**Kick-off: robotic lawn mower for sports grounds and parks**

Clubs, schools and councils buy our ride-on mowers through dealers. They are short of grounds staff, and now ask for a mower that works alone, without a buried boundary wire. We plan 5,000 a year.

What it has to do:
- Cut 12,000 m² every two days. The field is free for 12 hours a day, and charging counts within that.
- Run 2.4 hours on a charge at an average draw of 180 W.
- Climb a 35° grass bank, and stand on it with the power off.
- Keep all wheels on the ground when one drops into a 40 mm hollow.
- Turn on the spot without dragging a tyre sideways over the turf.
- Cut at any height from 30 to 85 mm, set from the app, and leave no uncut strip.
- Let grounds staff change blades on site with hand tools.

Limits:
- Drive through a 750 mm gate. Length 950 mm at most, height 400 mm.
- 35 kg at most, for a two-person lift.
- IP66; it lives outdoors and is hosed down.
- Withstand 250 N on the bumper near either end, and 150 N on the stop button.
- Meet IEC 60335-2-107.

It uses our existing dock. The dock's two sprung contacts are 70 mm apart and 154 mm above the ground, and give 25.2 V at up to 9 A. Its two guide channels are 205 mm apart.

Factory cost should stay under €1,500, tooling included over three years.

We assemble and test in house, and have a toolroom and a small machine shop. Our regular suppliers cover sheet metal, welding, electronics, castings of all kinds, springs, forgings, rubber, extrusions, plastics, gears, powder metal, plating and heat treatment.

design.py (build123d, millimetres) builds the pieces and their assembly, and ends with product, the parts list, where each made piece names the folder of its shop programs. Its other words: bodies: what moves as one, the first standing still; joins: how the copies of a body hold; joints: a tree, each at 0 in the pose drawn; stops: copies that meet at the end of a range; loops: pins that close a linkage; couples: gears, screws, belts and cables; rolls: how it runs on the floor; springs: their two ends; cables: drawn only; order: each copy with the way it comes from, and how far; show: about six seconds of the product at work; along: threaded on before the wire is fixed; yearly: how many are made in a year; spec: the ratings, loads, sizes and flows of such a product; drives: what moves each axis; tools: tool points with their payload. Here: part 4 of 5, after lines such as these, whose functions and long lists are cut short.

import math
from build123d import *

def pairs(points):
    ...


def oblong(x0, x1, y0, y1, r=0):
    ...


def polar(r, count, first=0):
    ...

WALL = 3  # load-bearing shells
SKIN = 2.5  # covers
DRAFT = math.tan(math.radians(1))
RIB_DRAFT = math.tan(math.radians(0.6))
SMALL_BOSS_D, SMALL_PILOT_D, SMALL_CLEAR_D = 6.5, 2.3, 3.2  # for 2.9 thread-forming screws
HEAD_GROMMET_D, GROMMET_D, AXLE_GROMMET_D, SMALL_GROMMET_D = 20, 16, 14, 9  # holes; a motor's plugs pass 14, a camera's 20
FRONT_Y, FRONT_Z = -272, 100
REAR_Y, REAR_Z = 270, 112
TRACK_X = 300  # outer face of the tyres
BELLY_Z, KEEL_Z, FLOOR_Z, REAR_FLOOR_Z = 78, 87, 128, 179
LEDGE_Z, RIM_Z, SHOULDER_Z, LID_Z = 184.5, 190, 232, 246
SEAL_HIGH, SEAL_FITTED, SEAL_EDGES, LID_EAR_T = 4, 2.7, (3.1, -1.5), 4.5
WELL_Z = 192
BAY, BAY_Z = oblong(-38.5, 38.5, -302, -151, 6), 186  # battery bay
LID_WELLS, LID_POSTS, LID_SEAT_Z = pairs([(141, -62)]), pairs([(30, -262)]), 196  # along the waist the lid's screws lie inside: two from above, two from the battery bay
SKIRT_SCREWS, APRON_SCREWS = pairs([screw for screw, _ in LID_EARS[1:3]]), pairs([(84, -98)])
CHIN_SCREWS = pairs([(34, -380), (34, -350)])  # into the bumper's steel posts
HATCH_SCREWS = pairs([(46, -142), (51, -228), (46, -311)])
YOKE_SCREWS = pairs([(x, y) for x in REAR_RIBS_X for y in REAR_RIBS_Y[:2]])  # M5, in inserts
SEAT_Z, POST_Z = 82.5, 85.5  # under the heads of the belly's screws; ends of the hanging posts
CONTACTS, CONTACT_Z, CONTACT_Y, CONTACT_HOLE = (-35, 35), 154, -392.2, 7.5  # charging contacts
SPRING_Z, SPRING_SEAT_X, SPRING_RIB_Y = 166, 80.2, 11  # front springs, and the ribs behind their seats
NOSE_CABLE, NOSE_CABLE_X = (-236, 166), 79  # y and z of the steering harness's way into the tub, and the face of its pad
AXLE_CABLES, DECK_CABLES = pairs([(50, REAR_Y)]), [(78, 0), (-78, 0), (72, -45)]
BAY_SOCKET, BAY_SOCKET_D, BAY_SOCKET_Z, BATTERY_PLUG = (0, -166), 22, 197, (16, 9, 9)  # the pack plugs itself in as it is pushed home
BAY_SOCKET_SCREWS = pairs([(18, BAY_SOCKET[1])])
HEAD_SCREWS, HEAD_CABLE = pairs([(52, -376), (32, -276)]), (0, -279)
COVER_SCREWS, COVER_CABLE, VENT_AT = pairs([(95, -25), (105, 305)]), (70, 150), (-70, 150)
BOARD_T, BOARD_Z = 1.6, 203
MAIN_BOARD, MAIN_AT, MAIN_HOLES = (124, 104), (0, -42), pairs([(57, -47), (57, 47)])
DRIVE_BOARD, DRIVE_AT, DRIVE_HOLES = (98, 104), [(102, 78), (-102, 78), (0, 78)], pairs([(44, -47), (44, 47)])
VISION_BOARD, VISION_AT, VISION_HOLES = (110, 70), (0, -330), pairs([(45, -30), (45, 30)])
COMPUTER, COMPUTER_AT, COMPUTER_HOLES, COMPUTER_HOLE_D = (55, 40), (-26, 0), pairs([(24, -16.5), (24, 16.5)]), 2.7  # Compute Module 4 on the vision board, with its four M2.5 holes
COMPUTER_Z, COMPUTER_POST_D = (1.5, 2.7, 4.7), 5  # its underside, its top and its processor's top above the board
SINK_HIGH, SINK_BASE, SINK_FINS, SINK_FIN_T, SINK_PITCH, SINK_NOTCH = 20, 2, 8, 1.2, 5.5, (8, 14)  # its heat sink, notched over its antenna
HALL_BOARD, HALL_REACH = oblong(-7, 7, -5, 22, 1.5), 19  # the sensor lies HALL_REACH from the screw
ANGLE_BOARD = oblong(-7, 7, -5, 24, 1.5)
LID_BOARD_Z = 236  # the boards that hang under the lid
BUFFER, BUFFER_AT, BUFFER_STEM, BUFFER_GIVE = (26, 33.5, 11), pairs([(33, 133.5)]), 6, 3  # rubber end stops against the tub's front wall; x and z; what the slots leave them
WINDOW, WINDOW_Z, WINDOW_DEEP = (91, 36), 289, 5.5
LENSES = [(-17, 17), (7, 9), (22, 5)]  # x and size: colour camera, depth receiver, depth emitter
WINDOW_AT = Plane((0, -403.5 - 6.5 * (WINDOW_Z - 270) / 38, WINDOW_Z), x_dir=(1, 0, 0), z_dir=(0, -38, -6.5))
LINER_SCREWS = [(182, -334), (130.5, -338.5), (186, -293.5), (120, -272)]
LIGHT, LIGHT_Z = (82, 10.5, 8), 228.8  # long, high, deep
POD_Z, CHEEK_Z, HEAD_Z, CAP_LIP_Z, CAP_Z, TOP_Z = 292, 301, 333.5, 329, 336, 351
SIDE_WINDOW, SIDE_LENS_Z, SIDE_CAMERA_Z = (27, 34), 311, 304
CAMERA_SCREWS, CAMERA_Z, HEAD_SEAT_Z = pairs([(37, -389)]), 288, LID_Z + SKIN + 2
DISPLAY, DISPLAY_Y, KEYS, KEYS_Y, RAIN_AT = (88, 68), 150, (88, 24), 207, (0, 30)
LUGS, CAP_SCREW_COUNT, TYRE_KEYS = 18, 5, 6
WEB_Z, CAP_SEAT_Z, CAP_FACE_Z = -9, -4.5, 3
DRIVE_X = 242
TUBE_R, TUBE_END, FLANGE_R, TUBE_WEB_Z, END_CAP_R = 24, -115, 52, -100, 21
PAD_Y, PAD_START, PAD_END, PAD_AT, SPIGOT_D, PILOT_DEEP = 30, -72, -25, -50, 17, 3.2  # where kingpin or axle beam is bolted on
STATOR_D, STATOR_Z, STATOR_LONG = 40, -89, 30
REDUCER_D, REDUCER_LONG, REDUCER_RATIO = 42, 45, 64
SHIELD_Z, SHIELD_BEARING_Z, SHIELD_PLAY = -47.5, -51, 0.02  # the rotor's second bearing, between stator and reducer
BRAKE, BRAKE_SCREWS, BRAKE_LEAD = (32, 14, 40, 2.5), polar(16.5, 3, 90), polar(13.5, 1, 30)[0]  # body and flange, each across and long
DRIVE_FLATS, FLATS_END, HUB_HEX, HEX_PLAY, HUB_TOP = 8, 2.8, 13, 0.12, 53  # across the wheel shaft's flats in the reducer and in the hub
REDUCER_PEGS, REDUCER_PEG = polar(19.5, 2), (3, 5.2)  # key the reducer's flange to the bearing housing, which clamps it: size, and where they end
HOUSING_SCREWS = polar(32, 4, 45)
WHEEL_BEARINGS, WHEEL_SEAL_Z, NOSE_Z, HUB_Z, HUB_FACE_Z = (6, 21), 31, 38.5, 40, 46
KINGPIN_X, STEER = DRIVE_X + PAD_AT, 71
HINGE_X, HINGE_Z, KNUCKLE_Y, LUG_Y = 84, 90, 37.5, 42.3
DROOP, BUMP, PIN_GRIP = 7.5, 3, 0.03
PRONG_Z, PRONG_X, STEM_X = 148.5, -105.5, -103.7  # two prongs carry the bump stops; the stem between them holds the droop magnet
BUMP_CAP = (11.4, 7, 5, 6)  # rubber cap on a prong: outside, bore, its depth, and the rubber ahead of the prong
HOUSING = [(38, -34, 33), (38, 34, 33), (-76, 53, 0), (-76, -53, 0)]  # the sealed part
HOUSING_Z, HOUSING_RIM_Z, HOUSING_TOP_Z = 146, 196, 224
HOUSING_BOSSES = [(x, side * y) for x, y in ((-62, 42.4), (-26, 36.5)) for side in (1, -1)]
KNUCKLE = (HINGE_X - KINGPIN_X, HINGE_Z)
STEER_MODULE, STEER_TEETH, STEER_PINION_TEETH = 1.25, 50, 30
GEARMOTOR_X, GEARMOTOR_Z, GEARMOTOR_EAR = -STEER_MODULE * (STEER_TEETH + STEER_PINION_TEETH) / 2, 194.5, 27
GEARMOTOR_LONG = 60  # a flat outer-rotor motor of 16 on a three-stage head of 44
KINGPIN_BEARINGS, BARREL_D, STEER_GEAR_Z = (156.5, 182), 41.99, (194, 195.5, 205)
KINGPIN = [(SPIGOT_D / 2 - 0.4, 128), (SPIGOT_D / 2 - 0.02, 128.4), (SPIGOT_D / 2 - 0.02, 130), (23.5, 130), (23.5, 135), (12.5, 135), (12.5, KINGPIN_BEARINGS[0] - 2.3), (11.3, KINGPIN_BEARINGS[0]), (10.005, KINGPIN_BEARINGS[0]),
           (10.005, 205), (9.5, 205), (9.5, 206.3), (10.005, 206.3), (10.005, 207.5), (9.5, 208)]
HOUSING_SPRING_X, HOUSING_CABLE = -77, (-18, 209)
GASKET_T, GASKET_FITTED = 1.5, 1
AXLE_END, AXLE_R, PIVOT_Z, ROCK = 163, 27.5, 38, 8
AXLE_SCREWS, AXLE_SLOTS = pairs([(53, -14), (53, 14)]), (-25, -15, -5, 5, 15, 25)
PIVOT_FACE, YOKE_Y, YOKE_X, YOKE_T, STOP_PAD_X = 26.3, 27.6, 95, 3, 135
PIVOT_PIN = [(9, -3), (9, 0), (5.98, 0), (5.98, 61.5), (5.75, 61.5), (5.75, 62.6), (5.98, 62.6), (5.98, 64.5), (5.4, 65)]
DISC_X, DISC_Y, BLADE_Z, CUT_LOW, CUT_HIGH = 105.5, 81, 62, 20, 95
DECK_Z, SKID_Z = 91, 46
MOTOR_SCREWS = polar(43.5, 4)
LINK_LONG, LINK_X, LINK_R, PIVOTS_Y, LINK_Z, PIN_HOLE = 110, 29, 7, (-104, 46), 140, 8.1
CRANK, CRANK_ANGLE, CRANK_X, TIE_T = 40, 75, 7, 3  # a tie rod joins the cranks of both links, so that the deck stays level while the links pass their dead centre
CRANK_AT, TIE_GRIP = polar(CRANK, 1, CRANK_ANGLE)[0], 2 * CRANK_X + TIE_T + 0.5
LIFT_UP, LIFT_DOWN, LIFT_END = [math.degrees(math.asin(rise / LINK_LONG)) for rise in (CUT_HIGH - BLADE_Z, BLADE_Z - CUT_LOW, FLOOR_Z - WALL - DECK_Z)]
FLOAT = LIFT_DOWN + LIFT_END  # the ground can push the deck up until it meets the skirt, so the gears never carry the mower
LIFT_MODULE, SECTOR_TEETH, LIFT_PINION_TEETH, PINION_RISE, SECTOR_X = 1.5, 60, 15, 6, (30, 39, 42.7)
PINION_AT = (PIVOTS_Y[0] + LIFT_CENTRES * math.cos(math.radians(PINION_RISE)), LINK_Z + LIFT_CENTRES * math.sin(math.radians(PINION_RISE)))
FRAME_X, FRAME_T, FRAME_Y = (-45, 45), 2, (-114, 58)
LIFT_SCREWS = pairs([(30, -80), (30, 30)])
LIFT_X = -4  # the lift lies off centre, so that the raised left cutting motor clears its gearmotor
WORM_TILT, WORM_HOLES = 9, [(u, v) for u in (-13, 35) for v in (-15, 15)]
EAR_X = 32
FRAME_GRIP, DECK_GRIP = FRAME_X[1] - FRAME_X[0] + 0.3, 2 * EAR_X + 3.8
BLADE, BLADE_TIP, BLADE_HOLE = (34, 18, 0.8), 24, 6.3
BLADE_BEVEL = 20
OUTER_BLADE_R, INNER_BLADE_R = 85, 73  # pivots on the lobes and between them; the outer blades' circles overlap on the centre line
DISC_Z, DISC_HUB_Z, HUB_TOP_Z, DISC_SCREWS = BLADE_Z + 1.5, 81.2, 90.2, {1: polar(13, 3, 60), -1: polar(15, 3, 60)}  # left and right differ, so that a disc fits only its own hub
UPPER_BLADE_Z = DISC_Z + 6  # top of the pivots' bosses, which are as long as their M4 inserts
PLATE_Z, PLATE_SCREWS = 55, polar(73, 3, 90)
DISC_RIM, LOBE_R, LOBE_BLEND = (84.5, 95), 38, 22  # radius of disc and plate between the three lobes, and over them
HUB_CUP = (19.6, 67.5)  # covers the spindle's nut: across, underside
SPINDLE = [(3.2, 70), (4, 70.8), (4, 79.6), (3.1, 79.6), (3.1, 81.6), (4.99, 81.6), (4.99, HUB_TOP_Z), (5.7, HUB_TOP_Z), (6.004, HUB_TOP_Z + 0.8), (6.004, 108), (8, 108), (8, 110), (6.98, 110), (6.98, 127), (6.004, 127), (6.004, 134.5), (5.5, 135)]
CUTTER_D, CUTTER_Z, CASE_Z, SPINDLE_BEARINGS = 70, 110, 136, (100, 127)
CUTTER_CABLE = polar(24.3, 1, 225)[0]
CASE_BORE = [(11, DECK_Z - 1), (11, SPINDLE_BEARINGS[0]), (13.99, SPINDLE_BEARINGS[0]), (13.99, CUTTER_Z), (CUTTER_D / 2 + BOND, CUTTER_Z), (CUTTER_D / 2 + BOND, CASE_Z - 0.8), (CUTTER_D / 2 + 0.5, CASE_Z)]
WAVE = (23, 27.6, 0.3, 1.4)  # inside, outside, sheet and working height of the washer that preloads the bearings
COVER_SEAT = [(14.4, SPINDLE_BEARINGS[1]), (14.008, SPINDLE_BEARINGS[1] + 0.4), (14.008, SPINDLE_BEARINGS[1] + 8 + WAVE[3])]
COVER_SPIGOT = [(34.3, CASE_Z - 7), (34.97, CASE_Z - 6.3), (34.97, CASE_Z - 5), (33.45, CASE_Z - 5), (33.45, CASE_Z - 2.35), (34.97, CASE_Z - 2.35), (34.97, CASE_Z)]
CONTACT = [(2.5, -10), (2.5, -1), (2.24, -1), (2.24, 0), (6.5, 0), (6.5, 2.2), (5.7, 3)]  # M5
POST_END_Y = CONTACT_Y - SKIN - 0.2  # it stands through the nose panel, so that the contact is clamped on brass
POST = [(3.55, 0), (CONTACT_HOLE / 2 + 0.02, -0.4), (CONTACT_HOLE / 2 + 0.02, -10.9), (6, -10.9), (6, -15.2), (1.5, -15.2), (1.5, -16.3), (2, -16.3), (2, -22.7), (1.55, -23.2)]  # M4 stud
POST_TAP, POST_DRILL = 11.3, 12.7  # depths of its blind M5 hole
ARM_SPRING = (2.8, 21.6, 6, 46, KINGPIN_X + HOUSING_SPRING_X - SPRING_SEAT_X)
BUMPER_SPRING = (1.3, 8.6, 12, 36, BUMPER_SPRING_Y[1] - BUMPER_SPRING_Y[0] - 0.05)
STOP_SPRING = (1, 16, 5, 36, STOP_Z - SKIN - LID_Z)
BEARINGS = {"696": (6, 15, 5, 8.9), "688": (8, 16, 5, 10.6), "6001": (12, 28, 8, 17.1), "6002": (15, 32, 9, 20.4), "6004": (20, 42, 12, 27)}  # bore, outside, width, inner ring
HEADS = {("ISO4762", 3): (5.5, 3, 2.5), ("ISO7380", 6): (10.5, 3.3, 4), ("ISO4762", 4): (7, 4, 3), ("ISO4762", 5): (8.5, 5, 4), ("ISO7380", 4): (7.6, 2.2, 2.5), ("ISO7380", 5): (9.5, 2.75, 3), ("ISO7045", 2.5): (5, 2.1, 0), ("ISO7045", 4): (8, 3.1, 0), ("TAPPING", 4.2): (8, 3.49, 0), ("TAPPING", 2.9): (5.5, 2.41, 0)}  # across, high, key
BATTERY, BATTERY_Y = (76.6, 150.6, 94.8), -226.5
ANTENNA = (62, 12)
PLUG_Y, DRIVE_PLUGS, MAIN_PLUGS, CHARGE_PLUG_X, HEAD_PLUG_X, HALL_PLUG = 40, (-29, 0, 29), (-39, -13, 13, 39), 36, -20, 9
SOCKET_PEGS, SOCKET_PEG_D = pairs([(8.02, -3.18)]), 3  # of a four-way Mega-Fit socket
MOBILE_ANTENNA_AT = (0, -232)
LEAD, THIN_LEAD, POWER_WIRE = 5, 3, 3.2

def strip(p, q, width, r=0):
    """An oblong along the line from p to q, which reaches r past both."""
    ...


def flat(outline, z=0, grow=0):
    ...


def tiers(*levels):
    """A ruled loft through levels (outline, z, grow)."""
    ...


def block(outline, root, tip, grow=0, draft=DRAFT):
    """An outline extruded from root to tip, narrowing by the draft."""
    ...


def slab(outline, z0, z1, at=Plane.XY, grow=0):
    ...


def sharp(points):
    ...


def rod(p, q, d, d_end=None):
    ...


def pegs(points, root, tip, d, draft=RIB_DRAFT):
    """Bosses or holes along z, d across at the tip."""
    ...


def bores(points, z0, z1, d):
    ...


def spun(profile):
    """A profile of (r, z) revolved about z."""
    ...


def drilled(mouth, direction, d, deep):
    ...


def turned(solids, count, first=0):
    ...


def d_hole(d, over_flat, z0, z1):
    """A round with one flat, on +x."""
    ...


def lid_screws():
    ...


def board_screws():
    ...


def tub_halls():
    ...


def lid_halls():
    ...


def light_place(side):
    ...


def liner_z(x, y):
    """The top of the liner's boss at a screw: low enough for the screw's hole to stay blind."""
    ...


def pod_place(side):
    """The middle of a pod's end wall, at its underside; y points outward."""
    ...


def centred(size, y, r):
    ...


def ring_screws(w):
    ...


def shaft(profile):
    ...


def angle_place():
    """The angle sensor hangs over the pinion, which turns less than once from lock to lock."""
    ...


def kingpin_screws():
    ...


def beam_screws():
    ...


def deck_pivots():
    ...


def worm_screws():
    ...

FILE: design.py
# ---------------------------------------------------------------- cutting motors and discs


def cutter_case_form():
    with BuildPart() as case:
        add([*pegs([(0, 0)], CASE_Z, DECK_Z, 76.4), *turned([block(strip(MOTOR_SCREWS[0], (36, 0), 9, 4.4), CASE_Z, DECK_Z, draft=RIB_DRAFT)], 4)])
        add(spun([(17.5, CASE_Z + 1), (17.5, 108), (17.9, DECK_Z + 3.5), (33.4, DECK_Z + 3.5), (33.7, CUTTER_Z), (33.7, CASE_Z + 1)]) + bores([(0, 0)], 108, CASE_Z + 1, 40), mode=Mode.SUBTRACT)
    return case.part


def make_cutter_case():
    with BuildPart() as case:
        add(cutter_case_form())
        add([shaft(CASE_BORE), *[hole for face, way in ((CASE_Z, -1), (DECK_Z, 1)) for d, deep in ((4, 9), (3.3, 11.5)) for hole in bores(MOTOR_SCREWS, face - way, face + way * deep, d)]], mode=Mode.SUBTRACT)
    return case.part


def cutter_cover_form(bore, spigot):
    seat, floor, top = SPINDLE_BEARINGS[1], COVER_SEAT[-1][1], CASE_Z + WALL
    with BuildPart() as cover:
        add(spun([(0, top), (0, floor + 0.3), (10.9, floor + 0.3), (11, floor), *bore[::-1], (17.2, seat), (17.6, CASE_Z), (30.6, CASE_Z), (31, CASE_Z - 7), *spigot, (38.7, CASE_Z), (38.55, top)]))
        add(turned([block(strip(MOTOR_SCREWS[0], (39, 0), 9, 4.4), CASE_Z, top, draft=3 * DRAFT)], 4))
        add([*pegs(MOTOR_SCREWS, top + 1, CASE_Z - 1, 4.4, 2 * DRAFT), *pegs([CUTTER_CABLE], top + 1, CASE_Z - 1, SMALL_GROMMET_D - 0.1, 2 * DRAFT)], mode=Mode.SUBTRACT)
    return cover.part


def make_cutter_cover():
    return cutter_cover_form(COVER_SEAT, COVER_SPIGOT)

def make_spindle():
    with BuildPart() as part:
        add(shaft(SPINDLE))
        add(slab(oblong(4.1, 7, -7, 7), 80, HUB_TOP_Z), mode=Mode.SUBTRACT)
    return part.part


def disc_hub_form():
    with BuildPart() as hub:
        add([*bores([(0, 0)], DISC_HUB_Z + WALL, HUB_TOP_Z, 38), *bores([(0, 0)], DISC_HUB_Z + 0.2, DISC_HUB_Z + WALL, 16)])
        add(d_hole(10.02, 9.14, 78, 92), mode=Mode.SUBTRACT)
    return hub.part


def disc_hub(side):
    with BuildPart() as hub:
        add(disc_hub_form())
        add(bores(DISC_SCREWS[side], 80, 92, 4), mode=Mode.SUBTRACT)
    return hub.part


def make_left_disc_hub():
    return disc_hub(1)


def make_right_disc_hub():
    return disc_hub(-1)


def lobed(between, over):
    """A round with three lobes, one over every second blade."""
    with BuildSketch(mode=Mode.PRIVATE) as outline:
        Circle(between)
        with PolarLocations(over - LOBE_R, 3):
            Circle(LOBE_R)
        fillet([v for v in outline.vertices() if abs(v.Y) > 1 and abs(math.hypot(v.X, v.Y) - between) < 0.01], LOBE_BLEND)
    return Solid.extrude(outline.face().moved(Pos(0, 0, PLATE_Z - 1)), (0, 0, 40))


def disc_section(low, high):
    """The disc between two heights over its underside."""
    line = lambda lift: [(8.1, DISC_HUB_Z + lift), (29 + lift * 0.4, DISC_HUB_Z + lift), (48 + lift * 0.4, DISC_Z + lift), (100, DISC_Z + lift)]
    return spun(line(low) + line(high)[::-1])


def blade_disc(side):
    """One moulding for both sides; only the holes for the hub's screws are drilled to suit the side."""
    pivots, outline = polar(OUTER_BLADE_R, 3) + polar(INNER_BLADE_R, 3, 60), lobed(*DISC_RIM)
    with BuildPart() as disc:
        add(disc_section(0, WALL) & outline)
        add([*pegs(pivots, DISC_Z + 1, UPPER_BLADE_Z, 10), *pegs(PLATE_SCREWS, DISC_Z + 1, DISC_Z + 9, 10)])
        add([*bores(pivots + PLATE_SCREWS, DISC_Z - 1, DISC_Z + 7, 5), *bores(DISC_SCREWS[side], DISC_HUB_Z - 1, DISC_HUB_Z + 4, 4.5)], mode=Mode.SUBTRACT)
    return disc.part


def make_left_blade_disc():
    return blade_disc(1)


def make_right_blade_disc():
    return blade_disc(-1)


def plate_section(low, high):
    r, under = HUB_CUP[0] / 2, HUB_CUP[1]
    cup = lambda lift: [(0, under + lift * 0.8), (r - 1 - lift * 0.5, under + lift * 0.8), (r - 0.1 - lift * 0.7, under + 1 + lift * 0.6), (r - lift * 0.7, 75.5 + lift)]
    line = lambda lift: [*cup(lift), (25.5 + lift * 0.4, 75.5 + lift), (35.5 + lift * 0.4, 65.2 + lift), (36.5 + lift * 0.4, 65.2 + lift), (45 + lift * 0.4, PLATE_Z + lift), (66, PLATE_Z + lift), (76, PLATE_Z + 1.6 + lift), (100, PLATE_Z + 1.6 + lift)]
    return spun(line(low) + line(high)[::-1])


def make_anti_clog_plate():
    outline = lobed(*DISC_RIM)
    with BuildPart() as plate:
        add(plate_section(0, SKIN) & outline)
        add(pegs(PLATE_SCREWS, PLATE_Z + 2, DISC_Z, 12))
        add([*pegs(PLATE_SCREWS, PLATE_Z - 1, DISC_Z - SKIN, 8.2), *bores(PLATE_SCREWS, DISC_Z - 3, DISC_Z + 1, 4.4), *[slab(strip(inner, outer, 3.4, 1.7), DISC_Z, DISC_HUB_Z) for inner, outer in zip(*DISC_SCREWS.values())]], mode=Mode.SUBTRACT)
    return plate.part


def make_blade():
    long, wide, thick = BLADE
    run = thick / math.tan(math.radians(BLADE_BEVEL))
    with BuildPart() as blade:
        with BuildSketch(Plane.YZ.offset(BLADE_TIP - long)):
            Polygon((-wide / 2, 0), (wide / 2, 0), (wide / 2 - run, thick), (run - wide / 2, thick), align=None)
        extrude(amount=long)
        Hole(BLADE_HOLE / 2)
    return blade.part


def make_charging_contact():
    with BuildPart() as contact:
        add(shaft(CONTACT))
        add(slab(oblong(-8, 8, -0.75, 0.75), 1.5, 4), mode=Mode.SUBTRACT)
    return contact.part


def make_contact_post():
    with BuildPart() as post:
        add(shaft(POST))
        add([drilled((0, 0, 0), (0, 0, -1), 4.2, POST_DRILL), *bores([(0, 0)], -POST_TAP, 1, 5)], mode=Mode.SUBTRACT)
    return post.part


# ---------------------------------------------------------------- circuit boards


def board(outline, holes, supply_sockets=()):
    with BuildPart() as part:
        extrude(flat(outline), BOARD_T, dir=(0, 0, 1))
        with Locations(*[(x, y, BOARD_T) for x, y in holes]):
            Hole(SMALL_CLEAR_D / 2)
        for x, y in supply_sockets:
            with Locations(*[(x + u, y + v, BOARD_T) for u, v in SOCKET_PEGS]):
                Hole(SOCKET_PEG_D / 2)
    return part.part


def make_main_board():
    return board(centred(MAIN_BOARD, 0, 3), MAIN_HOLES, [(MAIN_PLUGS[k], PLUG_Y) for k in (0, 1, 3)])


def make_drive_board():
    return board(centred(DRIVE_BOARD, 0, 3), DRIVE_HOLES, [(0, -PLUG_Y)])


def make_vision_board():
    with BuildPart() as part:
        add(board(centred(VISION_BOARD, 0, 3), VISION_HOLES))
        with Locations((*COMPUTER_AT, BOARD_T)), Locations(*COMPUTER_HOLES):
            Hole(COMPUTER_HOLE_D / 2)
    return part.part


def make_angle_board():
    return board(ANGLE_BOARD, [(0, 0)])


def make_hall_board():
    return board(HALL_BOARD, [(0, 0)])


# ---------------------------------------------------------------- springs and bought parts


def sleeve(bore, outside, z0, z1):
    with BuildPart() as part:
        with Locations((0, 0, z0)):
            Cylinder(outside / 2, z1 - z0, align=(Align.CENTER, Align.CENTER, Align.MIN))
            if bore:
                Cylinder(bore / 2, z1 - z0, align=(Align.CENTER, Align.CENTER, Align.MIN), mode=Mode.SUBTRACT)
    return part.part


def unit(solids, holes=()):
    with BuildPart() as part:
        add(solids)
        if holes:
            add(holes, mode=Mode.SUBTRACT)
    return part.part


def coil(wire, outside, active, free, fitted):
    return sleeve(outside - 2 * wire, outside, 0, fitted)


def make_arm_spring():
    return coil(*ARM_SPRING)


def make_bumper_spring():
    return coil(*BUMPER_SPRING)


def make_stop_spring():
    return coil(*STOP_SPRING)


def screw(kind, d, long):
    head, high, key = HEADS[kind, d]
    top = {"ISO4762": [(head / 2, high - 0.4), (head / 2 - 0.4, high)], "ISO7380": [(head / 2, 0.15 * high), (0.4 * head, 0.65 * high), (0.22 * head, high)]}.get(kind, [(head / 2, 0.55 * high), (0.32 * head, high)])
    tip = [(0.4, -long), (d / 2, 0.8 * d - long)] if kind == "TAPPING" else [(d / 2 - 0.45, -long), (d / 2, 0.48 - long)]
    recess = [slab(sharp(polar(key / math.sqrt(3), 6)), 0.45 * high, high + 1)] if key else [slab(oblong(-u * d, u * d, -v * d, v * d), 0.4 * high, high + 1) for u, v in ((0.5, 0.11), (0.11, 0.5))]
    return unit(shaft([*tip, (d / 2, 0), (head / 2, 0), *top]), recess)


def raceway(r, wide):
    """The balls are drawn as a bead on the outer ring, which runs in the inner ring's groove"""
    return [(r, wide / 2 - 1.2), (r - 0.6, wide / 2 - 1), (r - 0.6, wide / 2 + 1), (r, wide / 2 + 1.2)]


def inner_ring(name):
    bore, _, wide, land = BEARINGS[name]
    return unit(spun([(bore / 2 + 0.3, 0), (land / 2, 0), *raceway(land / 2, wide), (land / 2, wide), (bore / 2 + 0.3, wide), (bore / 2, wide - 0.3), (bore / 2, 0.3)]))


def outer_ring(name):
    _, outside, wide, land = BEARINGS[name]
    r, lip = outside / 2, land / 2 + 0.05
    return unit(spun([(lip, 0.4), (r - 1.6, 0.4), (r - 1.6, 0), (r - 0.3, 0), (r, 0.3), (r, wide - 0.3), (r - 0.3, wide), (r - 1.6, wide), (r - 1.6, wide - 0.4), (lip, wide - 0.4), *raceway(lip, wide)[::-1]]))


def lip_seal(d, outside):
    return unit(spun([(d / 2, 0), (d / 2 + 1.5, 0), (d / 2 + 1.5, 5.5), (outside / 2 - 1.5, 5.5), (outside / 2 - 1.5, 0), (outside / 2, 0), (outside / 2, 7), (d / 2, 7)]))


def o_ring(bore, cord):
    return unit(Solid.make_torus((bore + cord) / 2, cord / 2))


def circlip(groove, outside, thick, gap):
    return unit(sleeve(groove, outside, 0, thick), [slab(oblong(-gap / 2, gap / 2, -outside, 0), -1, 2)])


def flanged_bush(bore, long, flange):
    return unit([sleeve(bore + 0.06, bore + 2, 1 - long, 0), sleeve(bore + 0.06, flange, 0, 1)])


def grommet(hole, leads=((0, 0, LEAD),), sealing=True):
    """Drawn free: one that seals is 7 % larger than its hole, and 0.5 tighter than its leads."""
    r = hole / 2 * (1.07 if sealing else 1)
    barb, flange = max(r + 0.1, hole / 2 + 0.65), hole / 2 + 2
    body = spun([(0, -2), (hole / 2 - 0.3, -2), (barb, 0), (r, 0), (r, WALL), (flange, WALL), (flange, WALL + 2), (0, WALL + 2)])
    return unit(body, [rod((x, y, -3), (x, y, WALL + 3), d - 0.5 * sealing) for x, y, d in leads])


def make_lead_seal():
    """Its flange is squeezed from 1.5 to 1.2 by the kingpin's spigot."""
    return unit([sleeve(LEAD - 0.5, 8.7, -5, 0), sleeve(LEAD - 0.5, SPIGOT_D - 0.6, 0, 1.5)])


def make_wave_washer():
    inside, outside, sheet, high = WAVE
    crest = lambda r: Edge.make_spline([(x, y, (high - sheet) / 2 * (1 + math.cos(3 * math.atan2(y, x)))) for x, y in polar(r, 36)], periodic=True)
    with BuildPart() as washer:
        extrude(Face.make_surface_from_curves(crest(inside / 2), crest(outside / 2)), amount=sheet, dir=(0, 0, 1))
    return washer.part


def make_ring_terminal():
    return unit([sleeve(0, 8.5, 0, 0.8), slab(oblong(0, 7.6, -1.7, 1.7), 0, 0.8), rod((7, 0, 2), (11.8, 0, 2), 4)], [rod((0, 0, -1), (0, 0, 2), 4.3), rod((6, 0, 2.05), (13, 0, 2.05), 2.4)])


def dowel(d, long):
    return unit(shaft([(0.4 * d, 0), (d / 2, d / 10), (d / 2, long - d / 10), (0.4 * d, long)]))


def lock_nut(d, flats, body, high):
    return unit([slab(sharp(polar(flats / math.sqrt(3), 6)), 0, body), rod((0, 0, body), (0, 0, high), 0.94 * flats, 0.8 * flats)], bores([(0, 0)], -1, high + 1, d))


def make_clinch_nut():
    return unit([sleeve(4, 7.9, 0, 2), sleeve(4, 5.4, -0.9, 0)])


def make_blade_insert():
    """Closed at its far end, so that a blade's screw enters from one face of the disc only."""
    return unit(sleeve(0, 5, -6, 0), bores([(0, 0)], -5, 1, 4))


def make_blade_screw():
    return unit(shaft([(1.6, -4.5), (2, -4), (2, 0), (3, 0), (3, 1.5), (5, 1.5), (5, 3), (3, 4.1)]), [slab(sharp(polar(1.7, 6)), 2, 5)])


def make_wheel_stator():
    return unit([sleeve(24, STATOR_D, 0, STATOR_LONG), sleeve(24.5, 36.5, -4, STATOR_LONG + 4)])


def make_reducer_case():
    return unit([sleeve(14.2, REDUCER_D, -REDUCER_LONG, 0), sleeve(14.2, 48, 0, 3), *bores(REDUCER_PEGS, 3, REDUCER_PEG[1], REDUCER_PEG[0])], bores([(0, 0)], -40.5, 4, 26.2))


def make_reducer_carrier():
    socket = sleeve(0, 12.02, -10, 3) & slab(oblong(-DRIVE_FLATS / 2 - 0.01, DRIVE_FLATS / 2 + 0.01, -7, 7), -11, 4)
    return unit(sleeve(0, 26, -40, 2.5), [socket, *bores([(0, 0)], -41, -26, 14.2)])


def make_reducer_sun():
    return unit([sleeve(5.99, 8.4, SHIELD_BEARING_Z + BEARINGS["696"][2], -REDUCER_LONG), sleeve(5.99, 14, -REDUCER_LONG, -26.2)])


def make_wheel_brake():
    across, long, flange, thick = BRAKE
    return unit([sleeve(14, across, -long, 0), sleeve(14, flange, -thick, 0)], [*bores(BRAKE_SCREWS, -long - 1, -thick, 6.4), *bores(BRAKE_SCREWS, -long, 1, 3.2)])


def make_bump_stop():
    outside, bore, deep, ahead = BUMP_CAP
    return unit(sleeve(0, outside, -deep, ahead), bores([(0, 0)], -deep - 1, 0, bore))


def make_bumper_buffer():
    wide, long, high = BUFFER
    stem = shaft([(BUFFER_STEM / 2 - 0.6, -WALL - 3), (BUFFER_STEM / 2 + 0.5, -WALL), (BUFFER_STEM / 2, -WALL), (BUFFER_STEM / 2, 0)])
    return unit([slab(centred((wide, high), 0, 1), 0, long), stem])


def make_steering_motor():
    ears = pairs([(GEARMOTOR_EAR, 0)])
    return unit([sleeve(0, 42, -GEARMOTOR_LONG, 0), slab(strip(*ears, 9, 4.5), -4, 0)], [*bores(ears, -5, 1, 4.5), *bores([(0, 0)], -12, 1, 8.1)])


def motor_shaft(z0, z1, flat_from):
    return unit(shaft([(4, z0), (4, z1 - 0.4), (3.6, z1)]), [slab(oblong(3, 5, -5, 5), flat_from, z1 + 1)])


def make_cutter_stator():
    return unit([sleeve(44, CUTTER_D, 0, 12), sleeve(46, 66, -5, 17)])


def make_lift_motor():
    box, can = slab(oblong(-40, 18, -20, 20, 3), -33, 0), rod((-40, 0, -16.5), (-92, 0, -16.5), 31.5)
    encoder = rod((-92, 0, -16.5), (-104, 0, -16.5), 28)
    return unit([box, can, encoder, *bores([(0, 0)], 0, 1, 13)], [*bores([(0, 0)], -34, 2, 8.1), *bores([(-u, v) for u, v in WORM_HOLES], -6, 1, 4)])


def make_battery():
    return unit([slab(centred(BATTERY, 0, 6), 0, BATTERY[2]), slab(centred(BATTERY_PLUG, BAY_SOCKET[1] - BATTERY_Y, 2), BATTERY[2], BATTERY[2] + BATTERY_PLUG[2])])


def make_battery_socket():
    mouth, plug_end, outline = BAY_Z - 2.5, KEEL_Z + BATTERY[2] + BATTERY_PLUG[2], centred(BATTERY_PLUG, BAY_SOCKET[1], 2)
    pocket = tiers((outline, mouth - 0.1, 1.2), (outline, mouth + 1.5, 0.15), (outline, plug_end + 0.4, 0.15))
    return unit([*bores([BAY_SOCKET], mouth, BAY_SOCKET_Z + 5, BAY_SOCKET_D - 0.4), slab(strip(*BAY_SOCKET_SCREWS, 8, 4), BAY_SOCKET_Z, BAY_SOCKET_Z + 2)],
                [pocket, *bores(BAY_SOCKET_SCREWS, BAY_SOCKET_Z - 1, BAY_SOCKET_Z + 3, SMALL_CLEAR_D)])


def make_antenna():
    """With the socket for its lead."""
    return unit([sleeve(0, ANTENNA[0], 0, ANTENNA[1]), slab(oblong(10, 20, -3, 3), -5, 0)])


def make_front_camera():
    y = CAMERA_SCREWS[0][1]
    lenses = [shaft([(d / 2, -13), (d / 2, WINDOW_DEEP), (d / 2 - 1.2, WINDOW_DEEP), (d / 2 - 1.6, WINDOW_DEEP - 0.8)]).moved(WINDOW_AT.location * Pos(x, 0)) for x, d in LENSES]
    return unit([slab(oblong(-30, 30, y - 8, y + 8, 2), CAMERA_Z - 7, CAMERA_Z + 13), slab(strip(*CAMERA_SCREWS, 8, 4), CAMERA_Z, CAMERA_Z + 2), *lenses], bores(CAMERA_SCREWS, CAMERA_Z - 1, CAMERA_Z + 3, SMALL_CLEAR_D))


def make_side_camera():
    boss, eye = SIDE_CAMERA_Z - POD_Z, SIDE_LENS_Z - POD_Z
    return unit([slab(oblong(-11, 11, -18, -5, 1.5), eye - 10, eye + 10), slab(oblong(-5, 5, -28, -17, 1), boss, boss + 2), rod((0, -6, eye), (0, -0.6, eye), 14)], bores([(0, -24)], boss - 1, boss + 3, SMALL_CLEAR_D))


def make_computer_module():
    """With its processor, and the two sockets that it is plugged into."""
    under, top, chip = COMPUTER_Z
    sockets = [slab(oblong(-8.8, 13.8, y - 1.7, y + 1.7), 0, under) for y in (-17, 17)]
    return unit([*sockets, slab(centred(COMPUTER, 0, 3), under, top), slab(centred((15, 15), 0, 0), top, chip)], bores(COMPUTER_HOLES, 0, chip, COMPUTER_HOLE_D))


def make_heat_sink():  # its thermal pad is drawn as part of the base
    """Its four tapped posts stand on the module, and its base lies on the processor."""
    (long, wide), (deep, gap), (_, top, chip) = COMPUTER, SINK_NOTCH, COMPUTER_Z
    fins = [slab(centred((long, SINK_FIN_T), (k - (SINK_FINS - 1) / 2) * SINK_PITCH, 0), chip + SINK_BASE, chip + SINK_HIGH) for k in range(SINK_FINS)]
    return unit([*bores(COMPUTER_HOLES, top, chip, COMPUTER_POST_D), slab(centred(COMPUTER, 0, 0), chip, chip + SINK_BASE), *fins],
                [slab(oblong(-long, deep - long / 2, -gap / 2, gap / 2), top, chip + SINK_HIGH), *bores(COMPUTER_HOLES, top, chip + SINK_BASE, 2.5)])


def make_display():
    return unit([slab(centred(DISPLAY, 0, 4), -2, 0), slab(centred([v - 9 for v in DISPLAY], 0, 2), -7, -2), slab(oblong(22, 30, -9, 9), -12, -7)])  # with the socket for its lead


def make_keypad():
    return unit(slab(centred(KEYS, 0, 4), -0.6, 0))


def make_rain_sensor():
    return unit([sleeve(0, 16, -8, 0), sleeve(0, 22, 0, 1.5), *bores(pairs([(4, 0)]), 1, 4, 3)])


def make_lamp():
    return unit(slab(centred((LIGHT[0] - 6, 5.6), 0, 0), 0, 1.6))


# ---------------------------------------------------------------- where each copy sits, and the order of assembly

PLACES, BODIES, JOINS, JOINTS, COUPLES, DRIVES, STOPS, SPRINGS = {}, {"chassis": []}, [], [], [], [], [], []
UP, DOWN, FORE, AFT, LEFT, RIGHT = (0, 0, 1), (0, 0, -1), (0, -1, 0), (0, 1, 0), (1, 0, 0), (-1, 0, 0)
HERE, SIDES = Location(), {1: "left", -1: "right"}


def put(name, body, *places):
    """Notes copies of a piece on a body, and gives their names."""
    first = len(PLACES.setdefault(name, []))
    PLACES[name] += places or [HERE]
    copies = [f"{name}-{k + 1}" for k in range(first, len(PLACES[name]))]
    BODIES.setdefault(body, []).extend(copies)
    return copies


def facing(point, z_dir, x_dir=None):
    return Plane(point, x_dir=x_dir, z_dir=z_dir).location


def spot(at, point=(0, 0, 0)):
    return [round(v, 4) for v in (at * Pos(point)).position]


def way(at, direction):
    return [round(v, 6) for v in (at * Pos(direction)).position - at.position]


def step(copies, direction=None, travel=40, at=HERE):
    return {"put": copies, **({"from": way(at, direction), "travel": travel} if direction else {})}


def join(copies, other, how):
    JOINS.extend([copy, other[0], how] for copy in copies)
    return copies


def fixed(name, body, place, to, how):
    return join(put(name, body, place), to, how)


def screws(name, body, points, z, direction, at=HERE, travel=20):
    """Screws whose heads bear at z and look along direction."""
    return step(put(name, body, *[at * facing((x, y, z), direction, LEFT) for x, y in points]), direction, travel, at)


def bearing(name, place, seat_body, seat, shaft_body, on_shaft):
    return fixed(f"Bearing {name}-2RS outer ring", seat_body, place, seat, "press") + fixed(f"Bearing {name}-2RS inner ring", shaft_body, place, on_shaft, "press")


def hinge(name, on, moves, at, direction=UP, **more):
    JOINTS.append({"name": name, "type": "hinge", "on": on, "moves": moves, "at": spot(at), "axis": way(at, direction), **more})


def group(name, steps):
    return {"group": name, "steps": steps}


def drive_place(side, y, z):
    return facing((side * DRIVE_X, y, z), (side, 0, 0), (0, side, 0))


def wheel_drive(wheel, body, at, hub_turn):
    """Brake, motor, reducer and output shaft in their tube."""
    rotor, lift, outward = wheel + " rotor", lambda z: at * Pos(0, 0, z), [round(v) for v in way(at, UP)][0]
    tube, housing = put("Motor tube", body, at), put("Bearing housing", body, at)
    axle, spindle = put("Wheel shaft", wheel, at), put("Rotor shaft", rotor, at)
    stator, magnets = fixed("Wheel stator", body, lift(STATOR_Z), tube, "glue"), fixed("Wheel rotor", rotor, lift(STATOR_Z), spindle, "glue")
    case, sun, carrier = put("Reducer case", body, at), fixed("Reducer sun", rotor, at, spindle, "press"), put("Reducer carrier", wheel, at)
    inner, outer = [bearing("6002", lift(z), body, housing, wheel, axle) for z in WHEEL_BEARINGS]
    floating = put("Bearing 696-2RS outer ring", body, lift(SHIELD_BEARING_Z)) + fixed("Bearing 696-2RS inner ring", rotor, lift(SHIELD_BEARING_Z), spindle, "press")
    brake = put("Wheel brake", body, lift(TUBE_WEB_Z)) + fixed("Brake hub", rotor, lift(TUBE_WEB_Z), spindle, "glue")
    hinge(wheel, body, wheel, at, (0, 0, outward))
    hinge(rotor, body, rotor, at, (0, 0, outward))
    COUPLES.append({"follows": rotor, "drive": wheel, "ratio": REDUCER_RATIO, "between": sun + carrier, "unit": True})
    DRIVES.append({"joint": wheel, "by": stator + magnets, "rated": 6, "peak": 15, "speed": 480, "brake": True})
    # Each press goes through rings and spacer alone, with the far end backed; lip seals go on last, over a lead-in
    return [group(wheel + " output", [step(housing), step(inner, DOWN, 20, at), step(put("Bearing spacer", wheel, lift(WHEEL_BEARINGS[0] + BEARINGS["6002"][2])), UP, 30, at), step(outer, UP, 20, at), step(axle, UP, 55, at),
                                      step(fixed("Wheel circlip", wheel, lift(4.97), axle, "snap"), DOWN, 20, at), step(fixed("Wheel seal", body, lift(WHEEL_SEAL_Z), housing, "press"), UP, 25, at),
                                      step(put("Drive O-ring", body, lift(0.75)), DOWN, 15, at)]),
            group(wheel + " motor", [step(spindle), step(magnets, UP, 60, at), step(floating, UP, 20, at), step(sun, UP, 15, at)]),
            group(wheel + " drive", [step(tube), step(stator, UP, 100, at), step([f"@{wheel} motor"], UP, 112, at), step(put("Bearing shield", body, at), UP, 55, at),
                                     step(bearing("688", lift(TUBE_WEB_Z), body, tube, rotor, spindle), DOWN, 25, at), step(brake, DOWN, 20, at), screws("Brake screw", body, BRAKE_SCREWS, TUBE_WEB_Z - BRAKE[3], DOWN, at),
                                     step(fixed("Tube cap", body, lift(TUBE_END), tube, "press"), DOWN, 10, at),
                                     step(case + carrier, UP, 50, at), step([f"@{wheel} output"], UP, 20, at), screws("Housing screw", body, HOUSING_SCREWS, 7, UP, at),
                                     step(put("Wheel hub", wheel, at * Rot(0, 0, hub_turn)), UP, 20, at), step(put("Hub washer", wheel, lift(HUB_TOP)), UP, 10, at), screws("Hub screw", wheel, [(0, 0)], HUB_TOP + 1.6, UP, at),
                                     step(fixed("Lead seal", body, at * facing((0, PAD_Y - PILOT_DEEP, PAD_AT), AFT), tube, "press"), AFT, 15, at)])]


def road_wheel(wheel, end, size, at):
    at = at * Pos(0, 0, TRACK_X - DRIVE_X)
    rim_copy = put(f"{end} rim", wheel, at)
    TYRES.append([wheel, *fixed(f"{end} tyre", wheel, at, rim_copy, "glue")])
    return [group(wheel, [step(rim_copy), step(TYRES[-1][1:], UP, 80, at), step(put(f"{end} trim ring", wheel, at), UP, 20, at),
                          screws("Small screw", wheel, ring_screws(size), WEB_Z - WALL, DOWN, at, 70), step(fixed(f"{end} rim cover", wheel, at, rim_copy, "weld"), DOWN, 10, at)]),
            step(["@" + wheel], UP, 90, at), step(put(f"{end} hub cap", wheel, at), UP, 20, at), screws("Wheel screw", wheel, polar(size["screws"], CAP_SCREW_COUNT, 90), CAP_SEAT_Z, UP, at)]


def hall_board(body, place, name="Hall board"):
    """A sensor board on its boss."""
    return [step(put(name, body, place), UP, 130, place), screws("Small screw", body, [(0, 0)], BOARD_T, UP, place)]


def harness_grommets(side):
    """In the tub's wall and in the steering cover; the flanges of both look inboard."""
    return [facing((side * x, y, z), (-side, 0, 0), (0, -side, 0)) for x, y, z in ((NOSE_CABLE_X, *NOSE_CABLE), (KINGPIN_X + HOUSING[2][0] + 0.66 + WALL, FRONT_Y + side * HOUSING_CABLE[0], HOUSING_CABLE[1]))]


def kingpin_place(side):
    return Pos(side * KINGPIN_X, FRONT_Y) * Rot(0, 0, 90 - 90 * side)

def steering_unit(side):
    name, at = SIDES[side], kingpin_place(side)
    arm, knuckle, geared, lift = name + " arm", name + " knuckle", name + " pinion", lambda z, x=0, y=0: at * Pos(x, y, z)
    housing, pin, cover = put("Steering housing", arm, at), put("Kingpin", knuckle, at), put("Steering cover", arm, at)
    gear, output = put("Steering gear", knuckle, at), put("Steering motor shaft", geared, lift(GEARMOTOR_Z, GEARMOTOR_X))
    motor, pinion = put("Steering motor", arm, lift(GEARMOTOR_Z, GEARMOTOR_X) * Rot(0, 0, 90)), fixed("Steering pinion", geared, lift(STEER_GEAR_Z[1], GEARMOTOR_X), output, "glue")
    lower, upper = [bearing("6004", lift(z), arm, housing, knuckle, pin) for z in KINGPIN_BEARINGS]
    bushes = [step(fixed("Arm bush", arm, at * facing((KNUCKLE[0], y * KNUCKLE_Y, HINGE_Z), (0, y, 0)), housing, "press"), (0, y, 0), 20, at) for y in (1, -1)]
    magnet = fixed("Large magnet", arm, at * facing((STEM_X, 0, PRONG_Z), RIGHT), housing, "glue")
    caps = join(put("Bump stop", arm, *[at * facing((PRONG_X, y, PRONG_Z), RIGHT) for y in (SPRING_RIB_Y, -SPRING_RIB_Y)]), housing, "press")
    STOPS.extend({"joint": name + " swing", "at": end, "between": pair} for end, pair in ((BUMP, [caps[0], "Tub-1"]), (-DROOP, [*housing, "Belly frame-1"])))
    hinge(name + " swing", "chassis", arm, Pos(side * HINGE_X, FRONT_Y, HINGE_Z), (0, -side, 0), range=[-DROOP, BUMP])
    hinge(name + " steering", arm, knuckle, lift(HOUSING_Z), range=[-STEER, STEER])
    hinge(geared, arm, geared, lift(GEARMOTOR_Z, GEARMOTOR_X))
    COUPLES.append({"follows": geared, "drive": name + " steering", "ratio": -STEER_TEETH / STEER_PINION_TEETH, "between": pinion + gear})
    DRIVES.append({"joint": name + " steering", "by": motor + output, "rated": 7, "peak": 15, "speed": 90})
    return [*wheel_drive(f"front {name} wheel", knuckle, drive_place(side, FRONT_Y, FRONT_Z), 0),
            group(name + " swing arm", [step(housing), step(lower, DOWN, 40), step(upper, UP, 20), step(fixed("Kingpin seal", arm, lift(HOUSING_Z + 7.5) * Rot(180, 0, 0), housing, "press"), DOWN, 30), *bushes,
                                        step(magnet + caps, RIGHT, 15, at), step(motor + output, UP, 70),
                                        screws("Motor screw", arm, [(GEARMOTOR_X, GEARMOTOR_EAR), (GEARMOTOR_X, -GEARMOTOR_EAR)], GEARMOTOR_Z, UP, at), step(pinion, UP, 15),
                                        step(fixed("Angle magnet", geared, lift(STEER_GEAR_Z[2], GEARMOTOR_X), output, "glue"), UP, 10)]),
            group(name + " steering cover", [step(cover), *hall_board(arm, at * angle_place(), "Angle board"),
                                             step(fixed("Harness grommet", arm, harness_grommets(side)[1], cover, "snap"), RIGHT, 15, at)]),
            group(name + " steering", [step([f"@front {name} wheel drive"]), step(pin, UP, 10), screws("Pad screw", knuckle, kingpin_screws(), KINGPIN[4][1], UP, at), step([f"@{name} swing arm"], UP, 130),
                                       step(gear, UP, 20), step(fixed("Kingpin circlip", knuckle, lift(STEER_GEAR_Z[2] + 0.05) * Rot(0, 0, 90), pin, "snap"), UP, 10),
                                       step(fixed("Kingpin bush", knuckle, lift(KINGPIN[-1][1]), pin, "press"), UP, 10)])]


def closing_arm(side):
    """The spring goes in from above; then the cover shuts gears, spring and harness in."""
    name, at, seat = SIDES[side], kingpin_place(side), HOUSING_RIM_Z + GASKET_FITTED + SKIN
    arm = name + " arm"
    return [step(spring("Arm spring", "chassis", arm, (side * SPRING_SEAT_X, FRONT_Y, SPRING_Z), (side, 0, 0), ARM_SPRING[4]), UP, 70), step(put("Steering gasket", arm, at * Pos(0, 0, HOUSING_RIM_Z)), UP, 20),
            step([f"@{name} steering cover"], UP, 30), screws("Sealing washer", arm, HOUSING_BOSSES, seat, UP, at, 30), screws("Cover screw", arm, HOUSING_BOSSES, seat + 0.8, UP, at, 40)]


def front_axle():
    frame, steps, joined = put("Belly frame", "chassis"), [], []
    for side, name in SIDES.items():
        steps += steering_unit(side)
        pin = fixed("Hinge pin", "chassis", facing((side * HINGE_X, FRONT_Y - 45, HINGE_Z), AFT), frame, "press")
        joined += [step([f"@{name} steering"], UP, 70), step(pin, FORE, 110)]
    return [*steps, group("front axle", [step(frame), *joined])]


def rear_axle():
    at, body = Pos(0, REAR_Y, REAR_Z), "rear axle"
    beam, yoke = put("Axle beam", body, at), put("Axle yoke", "chassis", at)
    pin = put("Pivot pin", "chassis", at * facing((0, YOKE_Y + YOKE_T, PIVOT_Z), FORE))
    hinge("axle pivot", "chassis", body, at * Pos(0, 0, PIVOT_Z), AFT, range=[-ROCK, ROCK], holds_by="load")
    STOPS.extend({"joint": "axle pivot", "at": side * ROCK, "between": beam + ["Tub-1"]} for side in SIDES)
    return [*[s for side, name in SIDES.items() for s in wheel_drive(f"rear {name} wheel", body, drive_place(side, REAR_Y, REAR_Z), 180)],
            group(body, [step(beam), *[step(fixed("Pivot bush", body, at * facing((0, y * PIVOT_FACE, PIVOT_Z), (0, y, 0)), beam, "press"), (0, y, 0), 20) for y in (1, -1)],
                         step(join(put("Open grommet", body, *[at * Pos(x, 0, PAD_Y + 13 - WALL) for x, _ in AXLE_CABLES]), beam, "snap"), UP, 10),
                         *[step([f"@rear {name} wheel drive"], DOWN, 90) for name in SIDES.values()], screws("Pad screw", body, beam_screws(), PAD_Y + 3.9, UP, at),
                         step(put("Axle cover", body, at), DOWN, 30), screws("Cover screw", body, AXLE_SCREWS, -3, DOWN, at, 40)]),
            step(yoke, DOWN, 60), screws("Yoke screw", "chassis", YOKE_SCREWS, REAR_FLOOR_Z - YOKE_T, DOWN, travel=60), step(["@rear axle"], DOWN, 100), step(pin, AFT, 70),
            step(fixed("Pivot circlip", "chassis", PLACES["Pivot pin"][0] * Pos(0, 0, PIVOT_PIN[3][1] + 0.05), pin, "snap"), FORE, 10)]


def blade_seats(side):
    """Each blade's place on its disc, and its screw's. The left disc carries its outer blades on top and its inner ones underneath,
    the right disc the other way round, so that the outer blades pass over each other."""
    under, on_top = (Pos(0, 0, BLADE_Z), facing((0, 0, DISC_Z), DOWN)), (Pos(0, 0, UPPER_BLADE_Z), facing((0, 0, UPPER_BLADE_Z), UP))
    outer, inner = (on_top, under) if side > 0 else (under, on_top)
    return [[Rot(0, 0, 60 * k) * Pos(r, 0) * place for place in seat] for k, (r, seat) in enumerate([(OUTER_BLADE_R, outer), (INNER_BLADE_R, inner)] * 3)]


def cutter(side):
    name, at = SIDES[side] + " cutter", Pos(side * DISC_X, DISC_Y)
    lift, spin = lambda z: at * Pos(0, 0, z), at * Rot(0, 0, -15 - 15 * side)
    top = at * Rot(0, 0, 45 - 45 * side)
    case, cover, axle, disc = put("Cutter case", "deck", at), put("Cutter cover", "deck", top), put("Spindle", name, spin), put(f"{SIDES[side].title()} blade disc", name, spin)
    stator, magnets = fixed("Cutter stator", "deck", lift(CUTTER_Z), case, "glue"), fixed("Cutter rotor", name, lift(CUTTER_Z), axle, "glue")
    pivots, heads, blades = [spin * blade for blade, _ in blade_seats(side)], [spin * screw for _, screw in blade_seats(side)], []
    floating = put("Bearing 6001-2RS outer ring", "deck", lift(SPINDLE_BEARINGS[1])) + fixed("Bearing 6001-2RS inner ring", name, lift(SPINDLE_BEARINGS[1]), axle, "press")
    hinge(name, "deck", name, lift(CUTTER_Z))
    DRIVES.append({"joint": name, "by": stator + magnets, "rated": 0.6, "peak": 0.75, "speed": 17400})  # the peak is the driver's limit of 13 A
    for k, pivot in enumerate(pivots, 1):
        blades += put("Blade", f"{name} blade {k}", pivot)
        hinge(f"{name} blade {k}", name, f"{name} blade {k}", pivot)
    inserts, blade_screws = join(put("Blade insert", name, *heads), disc, "press"), put("Blade screw", name, *heads)
    plate_inserts = join(put("Insert", name, *[spin * facing((*p, DISC_Z), DOWN) for p in PLATE_SCREWS]), disc, "press")
    three_blades = lambda k: [step(parts[k:6:2], UP, 15, heads[k]) for parts in (inserts, blades, blade_screws)]
    lower, upper = (1, 0) if side > 0 else (0, 1)
    motor = [group(name + " rotor", [step(axle), step(magnets, UP, 30), step(floating, UP, 15), step(put("Wave washer", "deck", lift(SPINDLE_BEARINGS[1] + 8)), UP, 10)]),
             group(name + " cover", [step(cover), step(put("Cutter O-ring", "deck", lift(CASE_Z - 3.67)), DOWN, 15), step(fixed("Motor grommet", "deck", top * Pos(*CUTTER_CABLE, CASE_Z), cover, "snap"), UP, 10)]),
             group(name + " motor", [step(case), step(bearing("6001", lift(SPINDLE_BEARINGS[0]), "deck", case, name, axle), UP, 45),
                                     step(stator, UP, 40), step([f"@{name} rotor"], UP, 70), step([f"@{name} cover"], UP, 20), screws("Short screw", "deck", MOTOR_SCREWS, CASE_Z + WALL, UP, at),
                                     step(fixed("Spindle seal", "deck", lift(DECK_Z + 8) * Rot(180, 0, 0), case, "press"), DOWN, 35)]),
             group(name + " disc", [step(disc), *three_blades(upper), step(plate_inserts, DOWN, 10), *three_blades(lower)])]
    return motor, [step([f"@{name} motor"], UP, 30), screws("Button screw", "deck", MOTOR_SCREWS, DECK_Z - WALL, DOWN, at), step(put(f"{SIDES[side].title()} disc hub", name, spin), DOWN, 30),
                   step(put("Spindle nut", name, spin * facing((0, 0, DISC_HUB_Z + 0.2), DOWN)), DOWN, 20), step([f"@{name} disc"], DOWN, 50), screws("Disc screw", name, DISC_SCREWS[side], DISC_HUB_Z, DOWN, spin),
                   step(put("Anti-clog plate", name, spin), DOWN, 40), screws("Disc screw", name, PLATE_SCREWS, DISC_Z - SKIN, DOWN, spin)]


def pinned(name, body, x, y, grip, z=LINK_Z):
    """A link pin, put in from the right, and its clip."""
    at = facing((LIFT_X + x, y, z), LEFT, AFT)
    pin = put(name, body, at)
    return [step(pin, RIGHT, grip + 5), step(fixed("Link clip", body, at * Pos(0, 0, grip + 0.05), pin, "snap"), UP, 12)]


def deck_unit():
    along_x = lambda x, y, z, turn=0: facing((LIFT_X + x, y, z), LEFT, AFT) * Rot(0, 0, turn)
    (front, back), (left, right) = PIVOTS_Y, FRAME_X
    deck, frame, sector = put("Deck", "deck"), put("Lift frame", "chassis", Pos(LIFT_X, 0)), put("Lift sector", "sector", along_x(0, front, LINK_Z))
    links = put("Lift link", "front link", along_x(0, front, LINK_Z)) + put("Lift link", "rear link", along_x(0, back, LINK_Z))
    crank_z = LINK_Z + CRANK_AT[1]
    tie = put("Tie rod", "tie rod", along_x(CRANK_X + 0.2, front + CRANK_AT[0], crank_z))
    motor = put("Lift motor", "chassis", along_x(right, *PINION_AT, WORM_TILT) * Rot(0, 180, 0))
    output = put("Lift motor shaft", "lift pinion", along_x(right, *PINION_AT, PINION_RISE) * Rot(180, 0, 0))
    pinion = fixed("Lift pinion", "lift pinion", along_x(SECTOR_X[0] + 0.5, *PINION_AT, PINION_RISE), output, "glue")
    hinge("lift", "chassis", "sector", along_x(36, front, LINK_Z), range=[-LIFT_DOWN, LIFT_UP], after={"float": 0})
    hinge("float", "sector", "front link", along_x(0, front, LINK_Z), range=[0, FLOAT], holds_by="load", after={"lift": -LIFT_DOWN})  # at a higher cut the skirt ends it sooner
    hinge("deck pin", "front link", "deck", along_x(0, front + LINK_LONG, LINK_Z))
    hinge("rear link", "deck", "rear link", along_x(0, back + LINK_LONG, LINK_Z))
    hinge("tie rod", "front link", "tie rod", along_x(CRANK_X, front + CRANK_AT[0], crank_z))
    hinge("lift pinion", "chassis", "lift pinion", along_x(right, *PINION_AT))
    STOPS.extend({"joint": "float", "at": at, "between": pair} for at, pair in ((0, links[:1] + sector), (FLOAT, deck + ["Skirt-1"])))
    COUPLES.append({"follows": "lift pinion", "drive": "lift", "ratio": -SECTOR_TEETH / LIFT_PINION_TEETH, "between": pinion + sector})
    DRIVES.append({"joint": "lift", "by": motor + output, "rated": 12, "peak": 15, "speed": 13.5, "brake": True})
    (left_motor, left_disc), (right_motor, right_disc) = cutter(1), cutter(-1)
    spacers = lambda y, *sides: step(put("Link spacer", "chassis", *[facing((LIFT_X + side * (LINK_X + 0.5), y, LINK_Z), (side, 0, 0), AFT) for side in sides]), DOWN, 20)
    magnet = fixed("Large magnet", "rear link", Pos(10, back + LINK_LONG - 6, LINK_Z + LINK_R + 0.25), links[1:], "glue")
    return [*left_motor, *right_motor,
            group("links", [step(tie), step(links, RIGHT, 20), step(magnet, UP, 10), *[s for y in PIVOTS_Y for s in pinned("Tie pin", "tie rod", -CRANK_X - 0.1, y + CRANK_AT[0], TIE_GRIP, crank_z)]]),
            group("lift", [step(frame), step(join(put("Clinch nut", "chassis", *[facing((x, y, WELL_Z - FRAME_T), DOWN) for x, y in LIFT_SCREWS]), frame, "press"), DOWN, 10), step(motor + output, LEFT, 20),
                           screws("Lift motor screw", "chassis", worm_screws(), right - FRAME_T, DOWN, along_x(0, 0, 0), 10), step(pinion, RIGHT, 15), step(sector, RIGHT, 20), step(["@links"], AFT, 190),
                           spacers(front, -1), *pinned("Frame pin", "chassis", left, front, FRAME_GRIP),
                           spacers(back, *SIDES), *pinned("Frame pin", "chassis", left, back, FRAME_GRIP)]),
            group("deck", [step(deck), step(["@lift"], UP, 60), *[s for y in deck_pivots() for s in pinned("Deck pin", "deck", -EAR_X - 1.75, y, DECK_GRIP)], *left_disc, *right_disc]),
            step(put("Skirt", "chassis"), DOWN, 110), screws("Screw", "chassis", SKIRT_SCREWS, FLOOR_Z - WALL, DOWN, travel=90), screws("Screw", "chassis", APRON_SCREWS, SEAT_Z, DOWN),
            {"put": ["@deck"], "path": [[0, 0, -32], [0, 58, 0], [0, 0, -130]]}, screws("Sealing washer", "chassis", LIFT_SCREWS, WELL_Z + WALL, UP), screws("Short screw", "chassis", LIFT_SCREWS, WELL_Z + WALL + 0.8, UP)]


def tub_fittings():
    tub = put("Tub", "chassis")
    through_floor = [Pos(x, y, z) for points, z in ((DECK_CABLES, WELL_Z), (AXLE_CABLES, REAR_FLOOR_Z)) for x, y in points]
    post = lambda z: [facing((x, POST_END_Y - z, CONTACT_Z), FORE) for x in CONTACTS]
    on_stud = lambda z: [facing((x, POST_END_Y - POST[4][1] + z, CONTACT_Z), AFT, UP) for x in CONTACTS]
    plate = put("Post plate", "chassis")
    posts = join(put("Bumper post", "chassis", *[Pos(x, y) for x, y in CHIN_SCREWS]), plate, "weld")
    return [step(tub), group("posts", [step(plate), step(posts, DOWN, 20)]), step(["@posts"], DOWN, 60),
            screws("Sealing washer", "chassis", CHIN_SCREWS, FLOOR_Z + WALL, UP), screws("Short screw", "chassis", CHIN_SCREWS, FLOOR_Z + WALL + 0.8, UP),
            step(join(put("Insert", "chassis", *[facing((x, y, KEEL_Z), DOWN) for x, y in HATCH_SCREWS]), tub, "press"), DOWN, 15),
            step(join(put("Yoke insert", "chassis", *[facing((x, y, REAR_FLOOR_Z), DOWN) for x, y in YOKE_SCREWS]), tub, "press"), DOWN, 15),
            step(put("Battery socket", "chassis"), UP, 25), screws("Small screw", "chassis", BAY_SOCKET_SCREWS, BAY_SOCKET_Z + 2, UP),
            step(put("Post seal", "chassis", *post(POST[2][1])), AFT, 15), step(join(put("Contact post", "chassis", *post(0)), tub, "press"), AFT, 20),
            step(put("Ring terminal", "chassis", *on_stud(0)), AFT, 15), step(put("Terminal nut", "chassis", *on_stud(0.8)), AFT, 15),
            step(join(put("Grommet", "chassis", *through_floor), tub, "snap"), UP, 35),
            *[step(fixed("Harness grommet", "chassis", harness_grommets(side)[0], tub, "snap"), (-side, 0, 0), 15) for side in SIDES],
            *[s for at in tub_halls() for s in hall_board("chassis", at)]]


def spring(name, body, other, start, direction, long, **how):
    at = facing(start, direction)
    copy = put(name, body, at)
    SPRINGS.append({"copy": copy[0], "from": [body, spot(at)], "to": [other, spot(at, (0, 0, long))]})
    return copy


def vision_place():
    return facing((*VISION_AT, LID_BOARD_Z), DOWN, RIGHT)


def vision_unit():
    """Four screws from behind the board clamp the computer module between spacers and its heat sink."""
    body, at = "chassis", vision_place() * Pos(*COMPUTER_AT, BOARD_T)
    carrier = put("Vision board", body, vision_place())
    module = fixed("Computer module", body, at, carrier, "solder")  # its sockets are soldered, and are drawn as part of it
    return group("vision", [step(carrier), step(put("Module spacer", body, *[at * Pos(x, y) for x, y in COMPUTER_HOLES]), UP, 10, at),
                            step(module, UP, 15, at), step(put("Heat sink", body, at), UP, 15, at), screws("Module screw", body, COMPUTER_HOLES, -BOARD_T, DOWN, at, 10)])


def electronics():
    return [step(put("Main board", "chassis", Pos(*MAIN_AT, BOARD_Z)), UP), step(put("Drive board", "chassis", *[Pos(*at, BOARD_Z) for at in DRIVE_AT]), UP),
            screws("Small screw", "chassis", board_screws(), BOARD_Z + BOARD_T, UP), step(put("Lid seal", "chassis", Pos(0, 0, LEDGE_Z)), UP)]


def head_grommet_place():
    return facing((*HEAD_CABLE, LID_Z), DOWN, LEFT)


def upper_half():
    """Cowl, head and cameras are built on the lid, and plugged into the vision board while that lies open; the lid's own leads are plugged in as it is lowered."""
    body, wings, cameras, under = "chassis", [], [], LID_Z - WALL
    lid, cowl, head = put("Lid", body), put("Cowl", body), put("Head", body)
    for side, name in SIDES.items():
        at, pod = light_place(side).location * facing((0, LIGHT[2] - 2, LIGHT[1] / 2), FORE, LEFT), pod_place(side).location
        liner = put(f"{name.title()} liner", body)
        strip_copy = fixed("Light strip", body, at, liner, "glue")
        wings += [step(liner, DOWN, 30), step(put("Small screw", body, *[facing((side * x, y, liner_z(x, y) - 2), DOWN) for x, y in LINER_SCREWS]), DOWN, 20),
                  group(name + " light", [step(strip_copy), step(fixed("Lamp", body, at * Pos(0, 0, LIGHT[2] - 3.6), strip_copy, "glue"), DOWN, 10, at)]), step([f"@{name} light"], UP, 15, at)]
        cameras += [step(put("Side camera", body, pod), UP, 45), screws("Small screw", body, [(0, -24)], SIDE_CAMERA_Z - POD_Z + 2, UP, pod),
                    step(fixed("Side window", body, pod * facing((0, -2.6, SKIN), AFT, RIGHT), head, "glue"), AFT, 15, pod)]
    return [*[s for s in wings if "group" in s], group("cowl", [step(cowl), *[s for s in wings if "group" not in s]]), vision_unit(),
            group("lid", [step(lid), *[s for at in lid_halls() for s in hall_board(body, at)], step(["@vision"], DOWN, 70), screws("Small screw", body, VISION_HOLES, BOARD_T, UP, vision_place()),
                          step([copy for name, at in (("Vent", VENT_AT), ("Mobile antenna", MOBILE_ANTENNA_AT)) for copy in fixed(name, body, facing((*at, under), DOWN, LEFT), lid, "glue")], DOWN, 70),
                          step(["@cowl"], UP, 70), step(head, UP, 50), screws("Screw", body, HEAD_SCREWS, HEAD_SEAT_Z, UP, travel=80),
                          *cameras, step(put("Front camera", body), UP, 45), screws("Small screw", body, CAMERA_SCREWS, CAMERA_Z + 2, UP),
                          step(fixed("Head grommet", body, head_grommet_place(), lid, "snap"), DOWN, 15), step(fixed("Grommet", body, Pos(*COVER_CABLE, under), lid, "snap"), UP, 15)]),
            step(["@lid"], UP, 70), screws("Screw", body, lid_screws(), RIM_Z + LID_EAR_T, UP), screws("Screw", body, LID_POSTS, LID_SEAT_Z - WALL, DOWN, travel=150),
            screws("Sealing washer", body, LID_WELLS, LID_SEAT_Z + SKIN, UP, travel=55), screws("Screw", body, LID_WELLS, LID_SEAT_Z + SKIN + 0.8, UP, travel=65)]
